I want us to make a plier stapler, the one-hand kind, for florists, dry cleaners and takeaway counters. They close paper bags and fix tags all day with the work in the other hand, and a desk stapler is no use there. It has to staple about 15 sheets of office paper with no more than 150 N from the hand, and fold the legs in flat so nobody gets scratched. They need to reach 50 mm in from the edge and slip it over a crumpled bag top, so give me at least 9 mm of opening. Small hands use it too: no more than 90 mm across the open handles, 200 mm long, under 300 g. Some shops will want to tie it to the counter.

It must take the common strip of 210 staples, about 101 mm long: wire 0.48 mm, 9.30 wide outside, 8.33 inside, 6.78 high. A full strip should go in at the counter without tools, and without any loose part to drop. Somebody will squeeze it as hard as they can on a jam, so 180 N on the handle mustn't bend anything. Counters are damp, and it should stay bright.

We're planning on 200,000 a year. It's a middle-priced product: it should feel solid, but it isn't a luxury. We have our own press shop and toolroom, and the usual suppliers around us for die casting, moulding, turning, wire and springs, heat treatment, plating and standard fasteners.

**Design reasoning**

**Where the pivot goes**

Fifteen sheets is the request; I size for twenty and take 150 N at the blade, an estimate to be tested. For the hard squeeze I use 200 N at the handle, not 180. The nose has to close 11 mm onto the work and then push a staple 8.2 mm, so the blade moves about 19 mm in all.

The simplest layout is a pair of pliers with the pivot just behind the throat, say 65 mm from the staple. With the hand centred 90 mm behind it, the force is 150 × 65 / 90 = 108 N, which is fine. But the blade then tilts 7.2 degrees while it drives, in a slot barely wider than itself, and the 101 mm strip has to run across the pivot. A pivot at the far rear cures both, but if the hand squeezes the arms directly it sits between pivot and nose. Even at the full 200 mm length, with the pivot 185 mm back and the hand 90 mm ahead of it, that takes 150 × 185 / 90 = 308 N.

So I keep the rear pivot and add a lever. Driver arm, magazine and anvil arm all swing on one 4 mm rear pin, 147 mm behind the nose. The blade now tilts only 3.2 degrees in the drive. The lever turns on a second pin in the jaw, 72.5 mm forward and 21.5 mm down. Slots in its cheeks hold rollers on two studs of the driver arm, and draw the arm down as the fingers lift the handle.

At the clinch the studs carry 150 × 147 / 94.7 = 233 N together. The rollers have then run inward along the slots, to an effective 21.4 mm from the lever pin, so a hand 60 mm along the lever gives 233 × 21.4 / 60 = 83 N. As the drive begins that distance is 26.4 mm and the hand gives about 103 N. With springs and friction I estimate 117 N greased and 133 N dry.

Each roller bears about 116 N on a cheek 1.5 mm thick. On a 6.3 mm roller that is a contact pressure near 950 MPa. Soft S355 starts to yield under a line contact at about 600 MPa, so the lever is case-hardened. The hard squeeze brings each roller to 280 N and about 1,480 MPa, and the depth of the case must still be worked out for that.

**One staple at a time**

The staple sets the track. The channel is 9.7 mm wide for a 9.30 staple, and the rail inside it 8.1 mm for an 8.33 opening. The staples hang on the rail with their points 0.3 mm above the floor. The exit slot is 0.6 mm: one 0.48 wire passes, two cannot.

The blade is 0.4 mm C45 at 48 HRC. It leans 3 degrees at rest, so that it stands upright at the end of the drive. A lug of the nose cap rides in a slot in the blade and hangs the magazine from it at rest. A leaf spring between arm and magazine presses the magazine down, clamps the work first and lifts the blade out afterwards. The stroke ends when the arm's roof lands on two horns of the nose cap, with the blade about 0.2 mm short of the magazine's underside.

The legs land in two curved pockets of the anvil, on a slope of about 37 degrees, which rolls them inward.

**Getting a strip in**

A pusher on a rod drawn out at the back would work, but it comes away in the hand, and the brief wants nothing loose. Instead the arm has a window on top and the magazine a sliding cover. Pulling a tab at the rear slides the cover back 111 mm; the end of its slot catches a lug on the pusher and takes it along. That leaves 110 mm for the strip. The leaf spring's nib drops behind a bump on the cover and holds it shut.

The feed spring is long and soft: 0.28 mm stainless wire, 64 coils, 215 mm free. It works between 139.5 and 29 mm, at about 0.8 to 1.9 N.

**Sheet, and what it has to carry**

At 200,000 a year, press tools pay. A die-cast zinc arm was the other candidate. The steel arm has about 7,200 mm² of 1 mm sheet, some 57 g; in 2 mm zinc it would be about 95 g, and that is one piece of several. So the body is pressed steel.

- Driver arm (1 mm) and lever (1.5 mm) are S355, blanked and drawn, with windows and holes pierced after drawing so that they stay true. One thickness and no undercuts.
- Jaw and cradle are 1.2 mm C45 channels, riveted back to back and hardened. The jaw is a cantilever of 62.5 mm from anvil to cradle: 150 N gives about 175 MPa there. The hard squeeze puts 200 × 60 / 21.4 × 94.7 / 147, about 360 N, on the nose and raises that to some 420 MPa, too much for the steel unhardened.
- Magazine, nose cap and rail are DC01 strip from progressive dies, spot welded together. Two half-sheared pegs in the floor locate the rail.
- The cover is 1.5 mm C45, formed soft because of its bump, then hardened. The pull tab is ABS moulded over its tail.
- Pins and studs are cold-headed C10C. The rollers are hardened stainless 1.4034, since nickel would flake under their 950 MPa. Both coil springs are stainless 1.4310 wire.

Rivets and E-clips are bought, the clips in stainless. The arm and the lever, which the hand grips, are chromed. Cover, blade and leaf spring are nickelled; blackened, they would need oil to keep off rust. Every hardened piece that is plated, so these three and the chromed jaw, cradle and lever, is baked straight after plating against hydrogen cracking, below its tempering heat. The cover is baked before the tab is moulded on, as ABS wouldn't stand it. The lever has a 4 mm hole for the cord.

**Putting it together**

I build three groups first. The nose cap and then the rail are welded to the magazine, and the pusher is laid in. The cradle is riveted to the jaw. The blade is riveted into the driver arm, the lever is hung in it, rollers and studs go in from inside, and both studs are staked at once on a bar between their heads. Then the leaf spring is hooked in.

The magazine goes into the arm so that its lug enters the blade's slot, and the anvil arm follows. The feed spring on its rod slides in from behind and the rear pin, with its clip, shuts it in. Lever spring, lever pin and the second clip come next. Last comes the cover: a short strip of staples holds the pusher back under the window, where the cover's nose is sprung up over its lug. That step is still to be tried.

**Against the brief**

- 15 sheets at 150 N or less: to be tested. My estimate is 133 N dry, for twenty sheets.
- Legs folded flat: to be tested.
- Reach 50 mm: met. The cradle is 63 mm behind the staple, but in the clinch the lever's cheeks swing forward and leave about 57 mm over fifteen sheets.
- Opening 9 mm: met, 11 mm at the anvil.
- Handles within 90 mm: met, about 77 mm at the lever's tip and 87 mm over everything.
- Length 200 mm: met, 173 mm. While loading, the cover stands out behind.
- Mass under 300 g: met, about 235 g.
- Full strip, no tools, nothing loose: the magazine has room, but a straight strip only just passes the window, with perhaps half a millimetre to spare. To be tested with real strips. If they catch, the window or the pusher's travel has to grow.
- 180 N without bending: to be tested. The places to watch are the rear corners of the arm's window, the ends of the lever's slots, the jaw's front rivet hole, the blade and the leaf spring. Their stresses, and the blade's buckling, must be worked out before release.
- Tie to the counter: met, by the 4 mm hole in the lever.
- Use all day: not shown. Wear of the slots, rollers and blade and fatigue of the springs have to be worked out, then run on samples.
- Stays bright: to be tested, for the plated pieces and for the stainless clips, coil springs and rollers. The chrome on the edges of the lever's slots bears the rollers' 950 MPa too, and may flake there; if it does, those edges need another finish. Stainless wire is about a tenth less stiff than carbon steel, and nickel rubs differently from blackened steel, so both coil springs and the nib's hold on the cover are still to be tried.
- Solid feel: to be judged in the hand.
- Middle price: not costed.

I accept some trade-offs, but the lever's touch on the tab and the dry cover stay open. The cam slots are straight, which keeps them simple, but half the lever's swing only closes the jaw. Over about 160 N on thin work, the lever touches the pull tab lightly after the clinch is done. The brief's 180 N goes past that, so the tab must be shortened or the lever's floor lowered until they clear. The cover's bump stands 1.4 mm from the end of its slot, less than one sheet thickness, so that tool needs care. If the cover runs bone dry, the nib still holds it but no longer draws it fully home; its flank must become steeper than the present 32 degrees.

design.py (build123d, millimetres) builds the pieces and their assembly, and ends with product, the parts list, where each made piece names the folder of its shop programs. Its other words: bodies: what moves as one, the first standing still; joins: how the copies of a body hold; joints: a tree, each at 0 in the pose drawn; holds_by: the pair that keeps a setting, or hand, or load; flexible: thin and springy; stops: copies that meet at the end of a range; loops: pins that close a linkage; followers: pushed along until they touch; springs: their two ends; order: each copy with the way it comes from, and how far; show: about six seconds of the product at work; stands: false if it is held, hung or bolted down; set: formed after fitting; along: threaded on before the wire is fixed; bends: pressed aside as the other moves; yearly: how many are made in a year; spec: the ratings, loads, sizes and flows of such a product.

FILE: design.py
from functools import cache
from math import asin, atan2, cos, degrees, hypot, radians, sin, tan

from build123d import *

# The magazine is empty
# Sizes run from the rear pin, with the jaw level: -x to the nose, z up. Outlines are corners (x, z) or (x, z, radius).

# Pins, rollers and rivets
PIN_D, PIN_HOLE, PIN_HEAD_D, PIN_HEAD_H, PIN_HEAD_RIM, PIN_TIP, PIN_TIP_R = 4, 4.25, 5.5, 1.4, 0.4, 1, 0.6
RING_BORE, RING_D, RING_T, RING_PLAY = 3.2, 7, 0.6, 0.25  # E-clip DIN 6799 3.2
RING_GROOVE_D, RING_GROOVE_W = RING_BORE, RING_T + 0.1  # its groove, with room for the plating
LEVER_PIN, STUD = (-72.5, -21.5), (-94, 11.5)
STUD_D, STUD_L, STUD_HEAD_D, STUD_HEAD_H, STUD_HEAD_R = 4.2, 2, 6.5, 0.8, 0.4
STUD_TAIL_D, STUD_HOLE, STUD_PEEN_D, STUD_PEEN_H = 2.6, 2.8, 3.6, 0.3
ROLLER_D, ROLLER_BORE, ROLLER_L, ROLLER_R, ROLLER_PLAY = 6.3, STUD_D + 0.15, STUD_L - 0.15, 0.2, 0.3  # hard and greased, in the cam slot
RIVET_X, RIVET_D, RIVET_HOLE = -142.5, 1.6, 1.7
JAW_RIVETS, JAW_RIVET_D, JAW_RIVET_HOLE = (-78.5, -56), 3, 3.1  # they locate the jaw on the cradle and bear its prying

# Driver arm
ARM_T, ARM_W, ARM_TOP, ARM_R = 1, 20, 21, 3.5
ARM_NOSE, ARM_NOSE_W, ARM_NOSE_R, ARM_TAPER_X = -151, 16.5, 4.5, -118
GRIP_W, GRIP_TOP, GRIP_END = 17, 12, 22
GRIP_SHOULDER = (5, 9)  # width and height of the rounded shoulder under the palm
WAIST_X, WAIST_L, WAIST_STEPS = -68, 38, 10  # here the head blends into the grip
ARM_SIDE = [(-155, 8.7), (-53, -0.7, 200), (20.5, -5.8, 8), (GRIP_END, GRIP_TOP - 1), (GRIP_END, 25), (-155, 25)]
WINDOW = [(-137, 4.8, 1), (ARM_TAPER_X, 5.5), (-74.5, 5.5, 1)]
HOOK_SLOT = [(-72.8, 2, 0.5), (-71.6, 2.9, 0.5), (-71.6, 4.4, 0.3), (-70.4, 4.4, 0.3)]  # its narrow ends locate the leaf spring's tongue

# Magazine and nose cap; TRACK, EXIT, RAIL_W, RAIL_TOP and COVER_Z are the faces around the 9.30 x 6.78 x 0.48 staple, with play
MAG_T, MAG_R, TRACK, EXIT, COVER_Z = 0.8, 0.4, 9.7, 0.6, 4.6
NOSE, MAG_BOTTOM, MAG_TOP, MAG_REAR, MAG_HOLE = -147, -3.5, 5.4, 9, 4.1  # the walls guide the cover from end to end
MAG_W, FLOOR = TRACK + 2 * MAG_T, MAG_BOTTOM + MAG_T
LIP_X, STOP_X, LIP_Y, LIP_PLAY = -33, 1.5, 3.6, 0.25  # rear lips hold the cover down, and their ends stop its ears
RAMP_X, RAMP_L, RAMP_ANGLE, RAMP_Y, RAMP_PLAY = NOSE + 2.4, 4.5, 15, 2.6, 0.1  # sloping front lips trap its nose over the staples
MAG_WALL = [(NOSE + 0.35, MAG_TOP), (STOP_X, MAG_TOP), (STOP_X, COVER_Z - 0.6), (MAG_REAR, COVER_Z - 0.6)]
PEGS, PEG_D, PEG_H, PEG_HOLE, PEG_SLOT = (-133, -12), 2, 0.4, 2.05, 0.6  # half-sheared from the floor, they locate the rail
CAP_T, CAP_R, CAP_REAR, CAP_TOP, CAP_CORNER = 0.8, 0.4, -140, 7.5, 0.6
CAP_LUG_W, CAP_LUG_L = 3, 1.4  # rides in the blade's slot
HORN_Y, HORN_TOP = (2.4, 4.6), 11.8  # the arm's roof lands on two horns before the blade can reach the anvil
WELD_MARK, WELD_MARK_D, WELD_MARK_DEPTH = (-144.3, 0.5), 1.8, 0.12

# Feed
RAIL_T, RAIL_R, RAIL_W, RAIL_TOP, RAIL_REAR = 0.6, 0.3, 8.1, 3.9, -2.3  # the staples hang on it, their points 0.3 above the floor
RAIL_TAB_X, RAIL_TAB_W, RAIL_TAB_TOP = NOSE + 3.2, 5.1, 3.4
ROD_D, ROD_HOLE, ROD_Z, ROD_HEAD_D, ROD_HEAD_H, ROD_CHAMFER = 3, 3.2, 0.9, 6, 1.2, 0.3  # its head seats the spring and bears on the rear pin
PUSHER_T, PUSHER_R, PUSHER_W, PUSHER_L, PUSHER_BOTTOM = 0.5, 0.25, 9.35, 9.5, -2.2
PUSHER_FRONT, PUSHER_ROOF_X, PUSHER_TOE_TOP = NOSE + 0.35, NOSE + 0.8, 2  # its toes pinch the last staple to the cap; the blade wedges them back
PUSHER_TAB_W, PUSHER_TAB_BOTTOM, PUSHER_HOLE, PUSHER_GAP = 5.2, -1.7, 3.7, 0.6
PUSHER_LUG_X, PUSHER_LUG_W, PUSHER_LUG_TOP = NOSE + 8, 3, 5.8
FEED, FEED_WIRE, FEED_OD, FEED_COILS, FEED_FREE = 110.5, 0.28, 4.7, 64, 215  # stainless: 0.8 to 1.9 N; the travel lets a strip of 210 in through the window
PUSHER_REAR, PUSHER_TAB_X = PUSHER_FRONT + PUSHER_L, RAIL_TAB_X + RAIL_T
ROD_TIP, ROD_NECK = RAIL_TAB_X - 2, -PIN_D / 2 - ROD_HEAD_H
FEED_FITTED = ROD_NECK - PUSHER_TAB_X - PUSHER_T
RAIL_WALL = [(NOSE + EXIT, RAIL_TOP), (PUSHER_REAR + FEED, RAIL_TOP), (PUSHER_REAR + FEED, COVER_Z), (RAIL_REAR, COVER_Z)]
RAIL_RELIEF = RAIL_TAB_X + 2 * RAIL_T + RAIL_R
PUSHER_TAB_RELIEF, PUSHER_LUG_RELIEF = PUSHER_TAB_X + PUSHER_T + 2 * PUSHER_R, PUSHER_LUG_X - 2 * PUSHER_R
PUSHER_TOE = [(PUSHER_FRONT, PUSHER_TOE_TOP), (PUSHER_ROOF_X, RAIL_TOP - PUSHER_R)]

# Cover
COVER_T, COVER_R, COVER_W, COVER_FRONT, COVER_TIP_W, COVER_TIP_L = 1.5, 6, 9.4, NOSE + 0.75, 7.4, 3
COVER_TOP, COVER_SLACK = COVER_Z + COVER_T, 0.5
COVER_SLOT_W, COVER_SLOT_R, COVER_SLOT = 3.6, 0.3, (PUSHER_LUG_X - COVER_SLACK, PUSHER_LUG_X + FEED + PUSHER_T + 0.1)
COVER_TRAVEL = FEED + COVER_SLACK  # it draws the pusher back by its lug, up to the rail's step
EAR_W, EAR_L, EAR_R = 11.3, 3, 0.4
COVER_PLAN = [(COVER_FRONT, COVER_TIP_W / 2), (COVER_FRONT + COVER_TIP_L, COVER_W / 2), (STOP_X, COVER_W / 2),
              (STOP_X, EAR_W / 2, EAR_R), (STOP_X + EAR_L, EAR_W / 2, EAR_R), (STOP_X + EAR_L, COVER_W / 2)]
BUMP_L, BUMP_W, BUMP_H, BUMP_R = 2, 3, 0.9, 0.5  # the leaf's nib drops behind it and draws the cover home
TAIL_X, TAIL_R, KEY_Z, KEY_D = 11.75, 1, -5.5, 2.5  # the tab is moulded round the tail and through its hole
COVER_PATH = [(COVER_FRONT, COVER_Z + COVER_T / 2), (TAIL_X, COVER_Z + COVER_T / 2, COVER_R), (TAIL_X, -11.8, COVER_R), (8.1, -19)]

# Pull tab
TAB_W, TAB_TOP, TAB_FRONT, TAB_REAR, TAB_DRAFT, TAB_R = 12, -2.2, 9.5, 14, 1, 1
TAB_SIDE = [(TAB_FRONT, TAB_TOP, 1.2), (TAB_FRONT, -11.5, 14), (5.4, -19.5, 1.6), (9.2, -21.6, 2), (TAB_REAR, -12.2, 18), (TAB_REAR, TAB_TOP, 1.2)]

# Blade and leaf spring
BLADE_T, BLADE_R, BLADE_W, BLADE_LEAN, BLADE_FOOT_W, BLADE_FOOT_END = 0.4, 0.6, 9.3, 3, 4.9, -139
BLADE_TIP, BLADE_SLOT, BLADE_SLOT_W, BLADE_SLOT_R = (NOSE + 0.3, 4.9), (2.98, 12.5), 3.3, 0.2  # the slot is measured up from the tip
BLADE_FREE = 2  # degrees that spring it against the nose cap, to take the first staple only; drawn 0.1 clear of it
ROOF = ARM_TOP - ARM_T
BLADE_L, SHOULDER_Y = (ROOF - BLADE_TIP[1]) / cos(radians(BLADE_LEAN)), BLADE_FOOT_W / 2 + 0.5
BLADE_LEG = [(0, BLADE_W / 2), (BLADE_L, BLADE_W / 2), (BLADE_L, SHOULDER_Y), (BLADE_L - 1.4, SHOULDER_Y)]  # two shoulders bear the thrust on the roof
BLADE_KNEE = (BLADE_TIP[0] + (ROOF - BLADE_T / 2 - BLADE_TIP[1]) * tan(radians(BLADE_LEAN)), ROOF - BLADE_T / 2)
BLADE_PATH = [BLADE_TIP, (*BLADE_KNEE, BLADE_R), (BLADE_FOOT_END, BLADE_KNEE[1])]
LEAF_T, LEAF_W, LEAF_R, HEEL_R = 0.8, 6.4, 3.2, 10
LEAF_SLOPES = 6, 32, 7.5  # from the hook down to the nib, down the nib's flank, and up to the heel
LEAF_FREE, LEAF_PRESS = 11.5, 0.2  # preload: 21 N on the cover, whose friction holds it open against the feed spring; 3 to 4 N at the nose
NIB_X, NIB_L, LEAF_HEAD_W, LEAF_TONGUE_W, LEAF_NECK, LEAF_TOE = -21, 2.8, 11.5, 8, (-65, -55), 5  # NIB_X: where it bears on the cover
LEAF_RISE, FLANK = [tan(radians(slope)) for slope in LEAF_SLOPES], radians(LEAF_SLOPES[1])
BUMP_X = NIB_X - (LEAF_R + LEAF_T) * tan(FLANK / 2) - BUMP_H / tan(FLANK) - BUMP_L / 2
NIB_TILT, NIB_REACH = radians(LEAF_SLOPES[1] - LEAF_SLOPES[2]) / 2, (LEAF_R + LEAF_T / 2) / cos(radians(LEAF_SLOPES[1] + LEAF_SLOPES[2]) / 2)
BELLY_X, BELLY_Z = NIB_X - NIB_REACH * sin(NIB_TILT), COVER_TOP - LEAF_PRESS + LEAF_T + LEAF_R - NIB_REACH * cos(NIB_TILT)
HOOK_X, KNEE_X, KNEE_Z = HOOK_SLOT[-1][0] - LEAF_T / 2, BELLY_X - NIB_L, BELLY_Z + NIB_L * LEAF_RISE[1]
HEEL_Z = GRIP_TOP - ARM_T - LEAF_T / 2 + (HEEL_R + LEAF_T / 2) * (hypot(1, LEAF_RISE[2]) - 1)
HEEL_X = BELLY_X + (HEEL_Z - BELLY_Z) / LEAF_RISE[2]
LEAF_PATH = [(HOOK_X, ARM_TOP + 0.2), (HOOK_X, KNEE_Z + (KNEE_X - HOOK_X) * LEAF_RISE[0], LEAF_R), (KNEE_X, KNEE_Z, LEAF_R),
             (BELLY_X, BELLY_Z, LEAF_R), (HEEL_X, HEEL_Z, HEEL_R), (HEEL_X + LEAF_TOE, HEEL_Z - LEAF_TOE * LEAF_RISE[2])]

# Anvil arm: cradle and jaw, back to back
SEAM, JAW_W, JAW_T, JAW_R, CRADLE_T, CRADLE_R = -15, 14.1, 1.2, 3, 1.2, 1.8
CRADLE_FRONT, CRADLE_REAR = -83.5, -5.5
CRADLE_WALL = [(CRADLE_FRONT, -3.3, 2), (-13, -3.3, 3), (-3.5, 4, 4), (4, 4, 3.9), (4, -4, 3.9), (CRADLE_REAR, -4, 4.5)]  # ears
JAW_TIP, JAW_REAR = -151, -51
JAW_BACK = [(JAW_TIP - 5, SEAM - 3), (JAW_TIP + 1.8, SEAM, 3), (JAW_REAR + 6, SEAM)]  # the tip dips, to lead the work in
JAW_SIDE = [(JAW_TIP, SEAM + 2), (JAW_TIP, -19.5, 1.8), (-88, -24.8, 20), (-79, -25, 8), (LEVER_PIN[0], -27.5, 7), (-63, -24.7, 8),
            (JAW_REAR - 1.5, -24.4, 8), (JAW_REAR, SEAM), (JAW_REAR, SEAM + 2)]
ANVIL_X, PAD_H = -146, 0.5
PAD, PAD_BACK = (5.5, 12.8, 1), (5.2, 11.2, 0.6)  # length, width and edge radius of the anvil, and of the hollow that it is embossed from
POCKET_Y, POCKET_R, POCKET_WIRE_R, POCKET_DEPTH = 2.8, 2.7, 1.4, 1.2  # each leg lands on a slope of 37 degrees and is rolled inward
BULGE_EASE, POCKET_FLOOR = 0.6, 0.8  # the pockets' metal goes into two wider bulges underneath

# Lever, in sizes from its own pin along the handle
LEVER_T, LEVER_W, LEVER_R, HANDLE_ANGLE = 1.5, 17.5, 4, 27
SWING, CAM_SPARE = 26, 2  # in the clinch, play and flex take the lever further, still clear of the pull tab and the slots' inner ends
LEVER_BELLY = [(-50, -11.5), (8, -9.5, 25), (26, -4.6, 45), (77, -10, 18), (91, -0.5)]
LEVER_SIDE = [(-0.6, -12), (-12.3, 8, 9), (-40, 14.2, 5.5), (-40, 23.6, 5.3), (-17, 27.5, 14), (-1, 16.5, 20), (7.5, 2, 5),
              (72, 2.5, 60), (84, 0.2, 5), (86.5, -4), (86.5, -12)]
TETHER_X, TETHER_D = 62, 4  # hole for a cord
COIL_WIRE, COIL_R, COIL_PITCH, COIL_TURNS, COIL_FREE = 1.6, 4.2, 1.7, 5, 34  # lever spring, stainless: 235 to 435 N mm
UPPER_LEG, UPPER_LEG_ANGLE, LOWER_LEG, LOWER_LEG_ANGLE = 13, 0.7, 12, 38
COIL_WRAP = 360 * COIL_TURNS + 180 - UPPER_LEG_ANGLE - LOWER_LEG_ANGLE


def turned(point, angle):
    """A point of the side view, swung nose down about the origin."""
    c, s = cos(radians(angle)), sin(radians(angle))
    return point[0] * c - point[1] * s, point[0] * s + point[1] * c


def cap_swing(z, level):
    """The swing about the rear pin that brings the nose cap's front, at height z, down to that level."""
    return degrees(atan2(z, CAP_T - NOSE) - asin(level / hypot(z, CAP_T - NOSE)))


# The nose meets the anvil at CLAMP, and the roof the horns at CLOSE
CLAMP = cap_swing(MAG_BOTTOM, SEAM + PAD_H)
CLOSE = CLAMP - cap_swing(HORN_TOP, ROOF)
CAM_START, CAM_END = (turned([a - b for a, b in zip(turned(STUD, arm), LEVER_PIN)], HANDLE_ANGLE - lever) for arm, lever in ((0, 0), (CLOSE, SWING)))
CAM_W, CAM_WAY = ROLLER_D + ROLLER_PLAY, (Vector(CAM_END) - Vector(CAM_START)).normalized()
CAM_ENDS = Vector(CAM_START) + CAM_WAY * ROLLER_PLAY / 2, Vector(CAM_END) + CAM_WAY * CAM_SPARE  # the outer end is the opening stop; the inner is never reached

LEAN, LIFT = 17.5, 63.8
POSE = Pos(0, 0, LIFT) * Rot(0, -LEAN, 0)
RAMP_PLACE = Pos(RAMP_X, 0, COVER_TOP + RAMP_PLAY) * Rot(0, -RAMP_ANGLE, 0)
LEVER_PLACE = Pos(LEVER_PIN[0], 0, LEVER_PIN[1]) * Rot(0, HANDLE_ANGLE, 0)


def outline(corners):
    """A face within corners (x, y) or (x, y, radius)."""
    with BuildSketch() as face:
        with BuildLine():
            FilletPolyline([c[:2] for c in corners], radius=[c[2] if len(c) > 2 else 0 for c in corners], close=True)
        make_face()
    return face.sketch


def both_sides(half):
    """The corners of a whole plan, from those on one side of the x axis."""
    return [(x, -y, *r) for x, y, *r in half] + half[::-1]


def folded(path, t):
    """The section of sheet t thick along its middle line; each bend is (x, y, inside radius)."""
    with BuildSketch() as section:
        with BuildLine():
            FilletPolyline([p[:2] for p in path], radius=[p[2] + t / 2 for p in path[1:-1]])
        trace(line_width=t)
    return section.sketch


def channel(width, t, r, back, edge):
    """A U section, width across outside, from its back to its open edges."""
    y, z = (width - t) / 2, back + (t if edge > back else -t) / 2
    return folded([(-y, edge), (-y, z, r), (y, z, r), (y, edge)], t)


def wall_outline(top, back):
    """The side view of a channel whose walls end in the corners of top."""
    return outline([(top[0][0], back), *top, (top[-1][0], back)])


@cache
def arm_form(inset):
    """The driver arm's outside, or with inset its inside, as a solid that runs on past the trimmed edges."""
    bottom = -12
    with BuildPart() as form:
        with BuildSketch(Plane.XY.offset(bottom)):
            add(outline(both_sides([(ARM_NOSE + inset, ARM_NOSE_W / 2 - inset, ARM_NOSE_R - inset),
                                    (ARM_TAPER_X, ARM_W / 2 - inset, 200 - inset), (WAIST_X, ARM_W / 2 - inset)])))
        extrude(amount=ARM_TOP - inset - bottom)
        fillet(form.faces().sort_by(Axis.Z)[-1].edges().sort_by(Axis.X)[:-1], ARM_R - inset)
        for s in (k / WAIST_STEPS for k in range(WAIST_STEPS + 1)):
            blend, slope = (1 - s) ** 3 * (1 + 3 * s), 12 * s * (1 - s) ** 2 * (ARM_TOP - GRIP_TOP) / WAIST_L
            top, width, across, high = (grip + (head - grip) * blend for head, grip in zip((ARM_TOP, ARM_W, ARM_R, ARM_R), (GRIP_TOP, GRIP_W, *GRIP_SHOULDER)))
            drop = inset * hypot(1, slope)  # keeps the thickness where the roof slopes
            with BuildSketch(Plane.YZ.offset(WAIST_X + s * WAIST_L)):
                with BuildLine():
                    for side, start in ((1, 0), (-1, 90)):
                        EllipticalCenterArc((side * (width / 2 - across), top - high), across - inset, high - drop, start_angle=start, arc_size=90)
                    Line((across - width / 2, top - drop), (width / 2 - across, top - drop))
                    Polyline((inset - width / 2, top - high), (inset - width / 2, bottom), (width / 2 - inset, bottom), (width / 2 - inset, top - high))
                make_face()
        loft()
        extrude(form.faces().sort_by(Axis.X)[-1], amount=GRIP_END + 6 - WAIST_X - WAIST_L)
    return form.part


def make_driver_arm():
    with BuildPart() as arm:
        add(arm_form(0))
        add(arm_form(ARM_T), mode=Mode.SUBTRACT)
        with BuildSketch(Plane.XZ):
            add(outline(ARM_SIDE))
            Circle(PIN_HOLE / 2, mode=Mode.SUBTRACT)
            with Locations(STUD):
                Circle(STUD_HOLE / 2, mode=Mode.SUBTRACT)
        extrude(amount=ARM_W, both=True, mode=Mode.INTERSECT)
        with BuildSketch(Plane.XY.offset(ARM_TOP)):
            add(outline(both_sides(WINDOW)))
            add(outline(both_sides(HOOK_SLOT)))
            with Locations((RIVET_X, 0)):
                Circle(RIVET_HOLE / 2)
        extrude(amount=2 * ARM_T, both=True, mode=Mode.SUBTRACT)
    return arm.part


def make_blade():
    leg = Plane(Pos(BLADE_TIP[0], 0, BLADE_TIP[1]) * Rot(0, BLADE_LEAN - 90, 0))
    with BuildPart() as blade:
        with BuildSketch(Plane.XZ):
            add(folded(BLADE_PATH, BLADE_T))
        extrude(amount=BLADE_FOOT_W / 2, both=True)
        with BuildSketch(leg):
            add(outline(both_sides(BLADE_LEG)))
        extrude(amount=BLADE_T / 2, both=True)
        with BuildSketch(leg):
            add(outline(both_sides([(up, BLADE_SLOT_W / 2, BLADE_SLOT_R) for up in BLADE_SLOT])))
        extrude(amount=BLADE_T, both=True, mode=Mode.SUBTRACT)
        with Locations((RIVET_X, 0, ROOF)):
            Hole(RIVET_HOLE / 2)
    return blade.part


def make_leaf_spring():
    with BuildPart() as leaf:
        with BuildSketch(Plane.XZ):
            add(folded(LEAF_PATH, LEAF_T))
        extrude(amount=LEAF_HEAD_W / 2, both=True)
        with BuildSketch():
            add(outline(both_sides([(HOOK_X - 1, LEAF_HEAD_W / 2), (LEAF_NECK[0], LEAF_HEAD_W / 2), (LEAF_NECK[1], LEAF_W / 2), (LEAF_PATH[-1][0] + 1, LEAF_W / 2)])))
        extrude(amount=2 * ARM_TOP, mode=Mode.INTERSECT)
        with Locations(*[(HOOK_X, side * (LEAF_TONGUE_W / 2 + 2), ROOF + 2) for side in (-1, 1)]):
            Box(4, 4, 4, mode=Mode.SUBTRACT)
    return leaf.part


def make_magazine():
    wall_y = (MAG_W - MAG_T) / 2
    with BuildPart() as magazine:
        with BuildSketch(Plane.YZ.offset(NOSE)):
            add(channel(MAG_W, MAG_T, MAG_R, MAG_BOTTOM, MAG_TOP))
        extrude(amount=MAG_REAR - NOSE)
        with BuildSketch(Plane.XZ):
            add(wall_outline(MAG_WALL, MAG_BOTTOM))
            Circle(MAG_HOLE / 2, mode=Mode.SUBTRACT)
        extrude(amount=MAG_W, both=True, mode=Mode.INTERSECT)
        with Locations((NOSE, 0, MAG_BOTTOM)):  # exit slot
            Box(2 * EXIT, 2 * MAG_W, 2 * (MAG_T + MAG_R), mode=Mode.SUBTRACT)
        for place, length, edge in ((RAMP_PLACE, RAMP_L, RAMP_Y), (Pos(LIP_X, 0, COVER_TOP + LIP_PLAY), STOP_X - LIP_X, LIP_Y)):
            with BuildSketch(Plane(place * Plane.YZ.location)):
                add(folded([(wall_y, -3), (wall_y, MAG_T / 2, MAG_R), (edge, MAG_T / 2)], MAG_T))
                mirror(about=Plane.YZ)
            extrude(amount=length)
        for level, mode in ((FLOOR, Mode.ADD), (MAG_BOTTOM, Mode.SUBTRACT)):
            with Locations(*[(x, 0, level + PEG_H / 2) for x in PEGS]):
                Cylinder(PEG_D / 2, PEG_H, mode=mode)
    return magazine.part

def make_nose_cap():
    x, y, lug_z = NOSE - CAP_T / 2, (MAG_W + CAP_T) / 2, CAP_TOP + CAP_R + CAP_T / 2
    with BuildPart() as cap:
        with BuildSketch(Plane.XY.offset(MAG_BOTTOM)):
            add(folded([(CAP_REAR, -y), (x, -y, CAP_R), (x, y, CAP_R), (CAP_REAR, y)], CAP_T))
        extrude(amount=CAP_TOP - MAG_BOTTOM)
        fillet(cap.edges().filter_by(Axis.Y).group_by(Axis.X)[-1], CAP_CORNER)
        with BuildSketch(Plane.XZ):
            add(folded([(x, 0), (x, lug_z, CAP_R), (NOSE + CAP_LUG_L, lug_z)], CAP_T))
        extrude(amount=CAP_LUG_W / 2, both=True)
        with BuildSketch(Plane.YZ.offset(x)):
            add(wall_outline([(edge, HORN_TOP) for edge in HORN_Y], CAP_TOP))
            mirror(about=Plane.YZ)
        extrude(amount=CAP_T / 2, both=True)
        for side in (-1, 1):  # marks of the welding electrodes
            with Locations(Pos(WELD_MARK[0], side * (y + CAP_T / 2), WELD_MARK[1]) * Rot(-90 * side, 0, 0)):
                Cone(WELD_MARK_D / 4, WELD_MARK_D / 2, WELD_MARK_DEPTH, align=(Align.CENTER, Align.CENTER, Align.MAX), mode=Mode.SUBTRACT)
    return cap.part

def make_rail():
    with BuildPart() as rail:
        with BuildSketch(Plane.YZ.offset(NOSE)):
            add(channel(RAIL_W, RAIL_T, RAIL_R, FLOOR, COVER_Z))
        extrude(amount=-NOSE)
        with BuildSketch(Plane.XZ):  # the raised rear stops the pusher and carries the cover
            add(wall_outline(RAIL_WALL, FLOOR))
        extrude(amount=RAIL_W, both=True, mode=Mode.INTERSECT)
        with Locations((RAIL_RELIEF, 0, FLOOR)):
            Box(RAIL_RELIEF - NOSE, RAIL_W - 2 * (RAIL_T + RAIL_R), 2 * RAIL_T, align=(Align.MAX, Align.CENTER, Align.CENTER), mode=Mode.SUBTRACT)
        with BuildSketch(Plane.XY.offset(FLOOR)):
            with Locations((PEGS[0], 0)):
                Circle(PEG_HOLE / 2)
            with Locations((PEGS[1], 0)):
                SlotCenterToCenter(PEG_SLOT, PEG_HOLE)
        extrude(amount=RAIL_T, mode=Mode.SUBTRACT)
        with BuildSketch(Plane.XZ):
            add(folded([(RAIL_RELIEF + 1, FLOOR + RAIL_T / 2), (RAIL_TAB_X + RAIL_T / 2, FLOOR + RAIL_T / 2, RAIL_R), (RAIL_TAB_X + RAIL_T / 2, RAIL_TAB_TOP)], RAIL_T))
        extrude(amount=RAIL_TAB_W / 2, both=True)
        with Locations(Pos(RAIL_TAB_X, 0, ROD_Z) * Rot(0, 90, 0)):
            Hole(ROD_HOLE / 2)
    return rail.part


def make_pusher():
    z, tab_x, lug_x = RAIL_TOP + PUSHER_T / 2, PUSHER_TAB_X + PUSHER_T / 2, PUSHER_LUG_X + PUSHER_T / 2
    with BuildPart() as pusher:
        with BuildSketch(Plane.YZ.offset(PUSHER_FRONT)):
            add(channel(PUSHER_W, PUSHER_T, PUSHER_R, RAIL_TOP + PUSHER_T, PUSHER_BOTTOM))
        extrude(amount=PUSHER_L)
        with BuildSketch(Plane.XZ):
            add(wall_outline(PUSHER_TOE, COVER_Z))
        extrude(amount=PUSHER_W, both=True, mode=Mode.SUBTRACT)
        with BuildSketch(Plane.XY.offset(RAIL_TOP)):  # reliefs beside the tab and the lug
            add(outline(both_sides([(x, PUSHER_TAB_W / 2 + PUSHER_GAP) for x in (PUSHER_FRONT, PUSHER_TAB_RELIEF)])))
            add(outline(both_sides([(x, PUSHER_LUG_W / 2 + PUSHER_GAP) for x in (PUSHER_LUG_RELIEF, PUSHER_REAR)])))
        extrude(amount=PUSHER_T, mode=Mode.SUBTRACT)
        with BuildSketch(Plane.XZ):
            add(folded([(PUSHER_LUG_RELIEF, z), (tab_x, z, PUSHER_R), (tab_x, PUSHER_TAB_BOTTOM)], PUSHER_T))
        extrude(amount=PUSHER_TAB_W / 2, both=True)
        with Locations(Pos(PUSHER_TAB_X, 0, ROD_Z) * Rot(0, 90, 0)):
            Hole(PUSHER_HOLE / 2)
        with BuildSketch(Plane.XZ):
            add(folded([(PUSHER_TAB_RELIEF, z), (lug_x, z, PUSHER_R), (lug_x, PUSHER_LUG_TOP)], PUSHER_T))
        extrude(amount=PUSHER_LUG_W / 2, both=True)
    return pusher.part


def make_feed_spring():
    with BuildPart() as spring:
        with BuildSketch():
            Circle(FEED_OD / 2)
            Circle(FEED_OD / 2 - FEED_WIRE, mode=Mode.SUBTRACT)
        extrude(amount=FEED_FITTED)
    return spring.part


def make_guide_rod():
    with BuildPart() as rod:
        with BuildSketch():
            Circle(ROD_D / 2)
        extrude(amount=ROD_TIP - ROD_NECK)
        chamfer(rod.edges().sort_by(Axis.Z)[0], ROD_CHAMFER)
        with BuildSketch():
            Circle(ROD_HEAD_D / 2)
        extrude(amount=ROD_HEAD_H)
    return rod.part


def make_cover():
    with BuildPart() as cover:
        with BuildSketch(Plane.XZ):
            add(folded(COVER_PATH, COVER_T))
        extrude(amount=EAR_W / 2, both=True)
        with BuildSketch():
            add(outline(both_sides([*COVER_PLAN, (TAB_REAR, COVER_W / 2)])))
            add(outline(both_sides([(x, COVER_SLOT_W / 2, COVER_SLOT_R) for x in COVER_SLOT])), mode=Mode.SUBTRACT)
        extrude(amount=25, both=True, mode=Mode.INTERSECT)
        fillet(cover.faces().sort_by(Axis.Z)[0].edges().sort_by(SortBy.LENGTH)[:2], TAIL_R)
        with Locations(Pos(TAIL_X, 0, KEY_Z) * Rot(0, 90, 0)):
            Hole(KEY_D / 2)
        for level, mode in ((COVER_TOP, Mode.ADD), (COVER_Z, Mode.SUBTRACT)):  # the embossed bump
            with BuildSketch(Plane.XY.offset(level)):
                with Locations((BUMP_X, 0)):
                    RectangleRounded(BUMP_L + 2 * BUMP_H, BUMP_W + 2 * BUMP_H, BUMP_R + BUMP_H)
            extrude(amount=BUMP_H, taper=45, mode=mode)
    return cover.part


def tab_form():
    with BuildPart() as form:
        with BuildSketch(Plane.XZ):
            add(outline(TAB_SIDE))
        extrude(amount=TAB_W / 2)
        draft(form.faces().filter_by(Axis.Y, reverse=True), Plane.XZ, TAB_DRAFT)
        fillet(form.faces().sort_by(Axis.Y)[0].edges(), TAB_R)
        mirror(about=Plane.XZ)
    return form.part


def make_pull_tab():
    with BuildPart() as tab:
        add(tab_form())
        add(make_cover(), mode=Mode.SUBTRACT)
    return tab.part


def make_cradle():
    with BuildPart() as cradle:
        with BuildSketch(Plane.YZ.offset(CRADLE_FRONT)):
            add(channel(JAW_W, CRADLE_T, CRADLE_R, SEAM, 10))
        extrude(amount=10 - CRADLE_FRONT)
        with BuildSketch(Plane.XZ):
            add(wall_outline(CRADLE_WALL, SEAM))
            Circle(PIN_HOLE / 2, mode=Mode.SUBTRACT)
        extrude(amount=JAW_W, both=True, mode=Mode.INTERSECT)
        with Locations(*[(x, 0, SEAM) for x in JAW_RIVETS]):
            Hole(JAW_RIVET_HOLE / 2)
    return cradle.part


@cache
def jaw_form(inset):
    """The jaw's outside, or with inset its inside, running on past the trimmed edges. Both have the anvil's pad and pockets."""
    (length, width, edge), ease, floor = (PAD_BACK, BULGE_EASE, POCKET_FLOOR) if inset else (PAD, 0, 0)
    with BuildPart() as form:
        with BuildSketch(Plane.XZ):
            add(wall_outline(JAW_BACK, -32))
            if inset:
                offset(amount=-inset)
        extrude(amount=JAW_W / 2 - inset, both=True)
        fillet([e for side in form.faces().filter_by(Axis.Y) for e in side.edges() if e.center().Z > SEAM - 4], JAW_R - inset)
        with BuildPart() as pad:
            with BuildSketch(Plane.XY.offset(SEAM + PAD_H - inset)):
                with Locations((ANVIL_X, 0)):
                    RectangleRounded(length, width, edge + 0.5)
            extrude(amount=-3)
            fillet(pad.edges().group_by(Axis.Z)[-1], edge)
        with BuildPart(mode=Mode.PRIVATE) as pocket:  # a round-rimmed disc, standing across the jaw
            with BuildSketch():
                SlotOverall(2 * (POCKET_R + ease), 2 * (POCKET_WIRE_R + ease), rotation=90)
                split(bisect_by=Plane.ZX)
            revolve(axis=Axis.X)
        with Locations(*[(ANVIL_X, side * POCKET_Y, SEAM + PAD_H - POCKET_DEPTH - floor + POCKET_R + ease) for side in (-1, 1)]):
            add(pocket.part, mode=Mode.SUBTRACT)
    return form.part


def make_jaw():
    with BuildPart() as jaw:
        add(jaw_form(0))
        add(jaw_form(JAW_T), mode=Mode.SUBTRACT)
        with BuildSketch(Plane.XZ):
            add(outline(JAW_SIDE))
            with Locations(LEVER_PIN):
                Circle(PIN_HOLE / 2, mode=Mode.SUBTRACT)
        extrude(amount=JAW_W, both=True, mode=Mode.INTERSECT)
        with Locations(*[(x, 0, SEAM) for x in JAW_RIVETS]):
            Hole(JAW_RIVET_HOLE / 2)
    return jaw.part


@cache
def lever_form(inset):
    """The lever's outside, or with inset its inside, running on past the trimmed edges."""
    with BuildPart() as form:
        with BuildSketch(Plane.XZ):
            add(outline([(LEVER_BELLY[0][0], 36), *LEVER_BELLY, (LEVER_BELLY[-1][0], 36)]))
            if inset:
                offset(amount=-inset)
        extrude(amount=LEVER_W / 2 - inset, both=True)
        fillet([e for side in form.faces().filter_by(Axis.Y) for e in side.edges() if e.center().Z < 0], LEVER_R - inset)
    return form.part


def make_lever():
    with BuildPart() as lever:
        add(lever_form(0))
        add(lever_form(LEVER_T), mode=Mode.SUBTRACT)
        with BuildSketch(Plane.XZ):
            add(outline(LEVER_SIDE))
            Circle(PIN_HOLE / 2, mode=Mode.SUBTRACT)
            SlotCenterPoint((CAM_ENDS[0] + CAM_ENDS[1]) / 2, CAM_ENDS[1], CAM_W, mode=Mode.SUBTRACT)
        extrude(amount=LEVER_W, both=True, mode=Mode.INTERSECT)
        with Locations((TETHER_X, 0)):
            Hole(TETHER_D / 2)
    return lever.part


def coil_path():
    """The lever spring's wire about z: upper leg, coil, lower leg."""
    height = COIL_PITCH * COIL_WRAP / 360
    coil = Pos(0, 0, -height / 2) * Rot(0, 0, 90 + UPPER_LEG_ANGLE) * Helix(COIL_PITCH, height, COIL_R)
    upper, lower = (Vector(*turned((length, 0), angle)) for length, angle in ((UPPER_LEG, UPPER_LEG_ANGLE), (LOWER_LEG, -LOWER_LEG_ANGLE)))
    return Line(coil @ 0 + upper, coil @ 0), coil, Line(coil @ 1, coil @ 1 + lower)


def make_lever_spring():
    path = Wire([part.edge() for part in coil_path()])
    with BuildPart() as spring:
        with BuildSketch(Plane(path @ 0, z_dir=path % 0)):
            Circle(COIL_WIRE / 2)
        sweep(path=path, is_frenet=True, transition=Transition.TRANSFORMED)
    return spring.part


def pin_steps(width):
    """How far below its head a pin through that width has its groove's two faces and its tip."""
    grip = -width - RING_PLAY
    return grip, grip - RING_GROOVE_W, grip - RING_GROOVE_W - PIN_TIP


def pivot_pin(width):
    grip, groove, tip = pin_steps(width)
    with BuildPart() as pin:
        with BuildSketch(Plane.XZ):
            with BuildLine():
                Polyline((PIN_HEAD_D / 2, PIN_HEAD_RIM), (PIN_HEAD_D / 2, 0), (PIN_D / 2, 0), (PIN_D / 2, grip), (RING_GROOVE_D / 2, grip),
                         (RING_GROOVE_D / 2, groove), (PIN_D / 2, groove), (PIN_D / 2, tip), (0, tip), (0, PIN_HEAD_H))
                TangentArc((0, PIN_HEAD_H), (PIN_HEAD_D / 2, PIN_HEAD_RIM), tangent=(1, 0))
            make_face()
        revolve(axis=Axis.Z)
        fillet(pin.edges().sort_by(Axis.Z)[0], PIN_TIP_R)
    return pin.part


def make_rear_pin():
    return pivot_pin(GRIP_W)


def make_lever_pin():
    return pivot_pin(LEVER_W)


def make_stud():
    """Along z from the arm's inner face: the peened tail outward, shoulder and head inward."""
    with BuildPart() as stud:
        with BuildSketch(Plane.XZ):
            add(outline([(0, ARM_T + STUD_PEEN_H), (STUD_PEEN_D / 2, ARM_T + STUD_PEEN_H, 0.2), (STUD_PEEN_D / 2, ARM_T), (STUD_HOLE / 2, ARM_T),
                         (STUD_HOLE / 2, 0), (STUD_D / 2, 0), (STUD_D / 2, -STUD_L), (STUD_HEAD_D / 2, -STUD_L),
                         (STUD_HEAD_D / 2, -STUD_L - STUD_HEAD_H, STUD_HEAD_R), (0, -STUD_L - STUD_HEAD_H)]))
        revolve(axis=Axis.Z)
    return stud.part


def make_roller():
    with BuildPart() as roller:
        with BuildSketch(Plane.XZ):
            add(outline([(ROLLER_BORE / 2, 0), (ROLLER_D / 2, 0, ROLLER_R), (ROLLER_D / 2, ROLLER_L, ROLLER_R), (ROLLER_BORE / 2, ROLLER_L)]))
        revolve(axis=Axis.Z)
    return roller.part


def solid_rivet(d, grip):
    r, h = 1.75 * d / 2, 0.6 * d
    with BuildPart() as rivet:
        with BuildSketch(Plane.XZ):
            with BuildLine():
                Polyline((r, 0), (d / 2, 0), (d / 2, -grip), (r, -grip))
                TangentArc((0, h), (r, 0), tangent=(1, 0))
                TangentArc((0, -grip - h), (r, -grip), tangent=(1, 0))
                Line((0, h), (0, -grip - h))
            make_face()
        revolve(axis=Axis.Z)
    return rivet.part


def make_rivet():
    return solid_rivet(RIVET_D, ARM_T + BLADE_T)


def make_jaw_rivet():
    return solid_rivet(JAW_RIVET_D, CRADLE_T + JAW_T)


def make_ring():
    with BuildPart() as ring:
        with BuildSketch():
            Circle(RING_D / 2)
            Circle(RING_BORE / 2, mode=Mode.SUBTRACT)
            Polygon((0, -1.3), (RING_D / 2, -1.7), (RING_D / 2, 1.7), (0, 1.3), align=None, mode=Mode.SUBTRACT)
        extrude(amount=RING_T)
    return ring.part


def at(x, z, y=0):
    return list((POSE * Pos(x, y, z)).position)


def way(x, z):
    u, w = turned((x, z), LEAN)
    return [u, 0, w]


if __name__ == "__main__":
    ring, stud, roller, jaw_rivet = make_ring(), make_stud(), make_roller(), make_jaw_rivet()
    stud_axes = [POSE * Pos(STUD[0], side * (ARM_W / 2 - ARM_T), STUD[1]) * Rot(-90 * side, 0, 0) for side in (-1, 1)]
    rear_axis, lever_axis = (POSE * Pos(x, 0, z) * Rot(90, 0, 0) for x, z in ((0, 0), LEVER_PIN))
    assembly = Compound(children=[
        POSE * make_jaw(),  # Jaw-1
        POSE * make_cradle(),  # Cradle-1
        *[POSE * Pos(x, 0, SEAM + CRADLE_T) * jaw_rivet for x in JAW_RIVETS],  # Jaw rivet
        POSE * make_driver_arm(),  # Driver arm-1
        POSE * make_blade(),  # Blade-1
        POSE * Pos(RIVET_X, 0, ARM_TOP) * make_rivet(),  # Rivet-1
        *[axis * stud for axis in stud_axes],  # Stud
        *[axis * Pos(0, 0, -(STUD_L + ROLLER_L) / 2) * roller for axis in stud_axes],  # Roller
        POSE * make_leaf_spring(),  # Leaf spring-1
        POSE * make_magazine(),  # Magazine-1
        POSE * make_nose_cap(),  # Nose cap-1
        POSE * make_rail(),  # Rail-1
        POSE * make_pusher(),  # Pusher-1
        POSE * Pos(ROD_NECK, 0, ROD_Z) * Rot(0, -90, 0) * make_feed_spring(),  # Feed spring-1
        POSE * Pos(ROD_NECK, 0, ROD_Z) * Rot(0, 90, 0) * make_guide_rod(),  # Guide rod-1
        POSE * make_cover(),  # Cover-1
        POSE * make_pull_tab(),  # Pull tab-1
        POSE * LEVER_PLACE * make_lever(),  # Lever-1
        lever_axis * make_lever_spring(),  # Lever spring-1
        rear_axis * Pos(0, 0, GRIP_W / 2) * make_rear_pin(),  # Rear pin-1
        lever_axis * Pos(0, 0, LEVER_W / 2) * make_lever_pin(),  # Lever pin-1
        *[axis * Pos(0, 0, -width / 2 - RING_PLAY - RING_T) * ring for axis, width in ((rear_axis, GRIP_W), (lever_axis, LEVER_W))],  # Ring
    ])

AXIS = [0, -1, 0]
UP, DOWN, BACK = way(0, 1), way(0, -1), way(1, 0)
product = {
    "name": "Plier stapler",
    "yearly": 200000,
    "pieces": {
        "Jaw": {"folder": "jaw", "material": "steel C45", "finish": "chrome"},
        "Cradle": {"folder": "cradle", "material": "steel C45", "finish": "chrome"},
        "Driver arm": {"folder": "driver_arm", "material": "structural steel S355", "finish": "chrome"},
        "Lever": {"folder": "lever", "material": "structural steel S355", "finish": "chrome"},
        "Magazine": {"folder": "magazine", "material": "steel DC01", "finish": "chrome"},
        "Nose cap": {"folder": "nose_cap", "material": "steel DC01", "finish": "chrome"},
        "Rail": {"folder": "rail", "material": "steel DC01", "finish": "chrome"},
        "Pusher": {"folder": "pusher", "material": "steel DC01", "finish": "nickel"},
        "Cover": {"folder": "cover", "material": "steel C45", "finish": "nickel"},
        "Blade": {"folder": "blade", "material": "steel C45", "finish": "nickel"},
        "Leaf spring": {"folder": "leaf_spring", "material": "spring steel", "finish": "nickel", "flexible": True},
        "Feed spring": {"folder": "feed_spring", "material": "stainless spring steel 1.4310", "finish": "stainless steel"},
        "Lever spring": {"folder": "lever_spring", "material": "stainless spring steel 1.4310", "finish": "stainless steel"},
        "Guide rod": {"folder": "guide_rod", "material": "cold-heading steel C10C", "finish": "zinc steel"},
        "Rear pin": {"folder": "rear_pin", "material": "cold-heading steel C10C", "finish": "chrome"},
        "Lever pin": {"folder": "lever_pin", "material": "cold-heading steel C10C", "finish": "chrome"},
        "Stud": {"folder": "stud", "material": "cold-heading steel C10C", "finish": "nickel", "set": True},
        "Roller": {"folder": "roller", "material": "stainless steel 1.4034", "finish": "stainless steel"},
        "Pull tab": {"folder": "pull_tab", "material": "ABS", "finish": "black plastic"},
        "Rivet": {"bought": "RIVET 1.6x1.4", "finish": "chrome"},
        "Jaw rivet": {"bought": "RIVET 3x2.4", "finish": "nickel"},
        "Ring": {"bought": "DIN6799 3.2", "finish": "stainless steel"},
    },

    "bodies": {
        "anvil arm": ["Jaw-1", "Cradle-1", "Jaw rivet-1", "Jaw rivet-2", "Rear pin-1", "Lever pin-1", "Ring-1", "Ring-2", "Lever spring-1"],
        "lever": ["Lever-1"],
        "driver": ["Driver arm-1", "Blade-1", "Rivet-1", "Stud-1", "Stud-2", "Roller-1", "Roller-2", "Leaf spring-1"],
        "magazine": ["Magazine-1", "Nose cap-1", "Rail-1", "Guide rod-1", "Feed spring-1"],
        "cover": ["Cover-1", "Pull tab-1"],
        "pusher": ["Pusher-1"],
    },
    "joins": [
        ["Nose cap-1", "Magazine-1", "weld"],  # two spot welds, before the rail is in: a copper mandrel fills the track and sets the exit slot
        ["Rail-1", "Magazine-1", "weld"],  # four spot welds along the floor
        ["Stud-1", "Driver arm-1", "stake"], ["Stud-2", "Driver arm-1", "stake"],
        ["Pull tab-1", "Cover-1", "overmould"],
    ],

    "joints": [
        {"name": "squeeze", "type": "hinge", "on": "anvil arm", "moves": "lever", "at": at(*LEVER_PIN), "axis": AXIS, "range": [0, SWING]},
        {"name": "drive", "type": "hinge", "on": "anvil arm", "moves": "driver", "at": at(0, 0), "axis": AXIS, "range": [0, CLOSE]},
        {"name": "clamp", "type": "hinge", "on": "driver", "moves": "magazine", "at": at(0, 0), "axis": AXIS, "range": [CLAMP - CLOSE, 0]},
        {"name": "load", "type": "slide", "on": "magazine", "moves": "cover", "at": at(NIB_X, COVER_Z), "axis": BACK, "range": [0, COVER_TRAVEL],
         "holds_by": ["Leaf spring-1", "Cover-1"]},
        {"name": "feed", "type": "slide", "on": "magazine", "moves": "pusher", "at": at(PUSHER_TAB_X, ROD_Z), "axis": BACK, "range": [0, FEED]},
    ],
    "loops": [{"between": ["lever", "driver"], "type": "slot", "at": at(*STUD), "axis": AXIS, "along": way(*turned((CAM_WAY.X, CAM_WAY.Y), -HANDLE_ANGLE))}],
    "followers": [
        {"joint": "clamp", "between": ["Nose cap-1", "Jaw-1"], "toward": 1},
        {"joint": "feed", "between": ["Pusher-1", "Cover-1", "Blade-1"], "toward": -1},
    ],
    "stops": [
        {"joint": "squeeze", "at": 0, "between": ["Lever-1", "Roller-1"]},
        {"joint": "squeeze", "at": SWING, "between": ["Nose cap-1", "Jaw-1"]},
        {"joint": "clamp", "at": CLAMP - CLOSE, "between": ["Driver arm-1", "Nose cap-1"]},
        {"joint": "clamp", "at": 0, "between": ["Nose cap-1", "Blade-1"]},
        {"joint": "load", "at": 0, "between": ["Cover-1", "Magazine-1"]},
        {"joint": "load", "at": COVER_TRAVEL, "between": ["Cover-1", "Pusher-1"]},
        {"joint": "feed", "at": 0, "between": ["Pusher-1", "Rail-1"]},
        {"joint": "feed", "at": FEED, "between": ["Pusher-1", "Rail-1"]},
    ],
    "bends": [["Leaf spring-1", "Cover-1"]],
    "springs": [
        {"copy": "Feed spring-1", "from": ["magazine", at(ROD_NECK, ROD_Z)], "to": ["pusher", at(ROD_NECK - FEED_FITTED, ROD_Z)]},
        # The leaf is a bow: its hook and its heel both bear on the arm's roof, and its nib on the sliding cover
        {"copy": "Leaf spring-1", "from": ["driver", at(HOOK_X, ROOF)], "to": ["magazine", at(NIB_X, COVER_TOP)]},
        {"copy": "Lever spring-1", **{end: [body, at(LEVER_PIN[0] + tip.X, LEVER_PIN[1] + tip.Y, -tip.Z)]
                                      for end, body, tip in (("from", "anvil arm", coil_path()[0] @ 0), ("to", "lever", coil_path()[2] @ 1))}},
    ],
    "order": [
        {"group": "magazine", "steps": [
            {"put": ["Magazine-1"]},
            {"put": ["Nose cap-1"], "from": way(-1, 0), "travel": 15},
            {"put": ["Rail-1"], "path": [way(0, PEG_H + 0.1), way(160, 0)]},
            {"put": ["Pusher-1"], "path": [way(10, 0), way(0, 20)]}]},
        {"group": "anvil arm", "steps": [
            {"put": ["Jaw-1"]},
            {"put": ["Cradle-1"], "from": UP, "travel": 10},
            {"put": ["Jaw rivet-1", "Jaw rivet-2"], "from": UP, "travel": 20}]},
        {"group": "driver", "steps": [
            {"put": ["Driver arm-1"]},
            {"put": ["Blade-1"], "from": DOWN, "travel": 20},
            {"put": ["Rivet-1"], "from": UP, "travel": 10},
            {"put": ["Lever-1"], "from": DOWN, "travel": 60},
            # The studs are staked in the open arm, both at once, on a bar that lies between their heads
            *[{"put": [f"{piece}-{n}"], "path": [[0, inward, 0], way(0, -30)]} for n, inward in ((1, 7), (2, -7)) for piece in ("Roller", "Stud")],
            {"put": ["Leaf spring-1"], "path": [way(0, -15), way(120, 0)]}]},
        {"group": "feed", "steps": [
            {"put": ["Guide rod-1"]},
            {"put": ["Feed spring-1"], "from": way(-1, 0), "travel": 140}]},
        {"group": "cover", "steps": [
            {"put": ["Cover-1"]},
            {"put": ["Pull tab-1"], "from": DOWN, "travel": 20}]},  # it is moulded in place, not pushed on
        {"put": ["@driver"]},
        {"put": ["@magazine"], "path": [way(-CAP_LUG_L, 0), way(0, -10), way(180, 0)]},
        {"put": ["@anvil arm"], "path": [way(0, 1.2), way(-35, 0), way(0, -9), way(-130, 0)]},
        {"put": ["@feed"], "from": BACK, "travel": 170},  # the rear pin shuts it in
        {"put": ["Rear pin-1"], "from": AXIS, "travel": 25},
        {"put": ["Ring-1"], "from": way(-1, 0), "travel": 10},
        {"put": ["Lever spring-1"], "from": way(1, -0.2), "travel": 40},
        {"put": ["Lever pin-1"], "from": AXIS, "travel": 25},
        {"put": ["Ring-2"], "from": way(-1, 0), "travel": 10},
        {"put": ["@cover"], "from": BACK, "travel": 180},  # its springy nose is lifted over the pusher's lug, through the window
    ],
    "show": [
        {"move": {"squeeze": SWING}, "seconds": 1.2}, {"move": {"squeeze": 0}, "seconds": 0.8},
        {"move": {"load": COVER_TRAVEL}, "seconds": 1.3}, {"move": {"load": 0}, "seconds": 1.1},
        {"move": {"squeeze": SWING}, "seconds": 0.8}, {"move": {"squeeze": 0}, "seconds": 0.8},
    ],
    "stands": False,  # it is held in the hand, and put down on its side
    "spec": {"size": [170, 20, None], "grams": 210,
             "work": [{"drive": "squeeze", "by": "hand", "out": "drive", "travel": 7.3, "newtons": -150 * NOSE}],  # 19 mm and 150 N at the blade
             "loads": [{"joint": "squeeze", "newtons": 200}]},
}
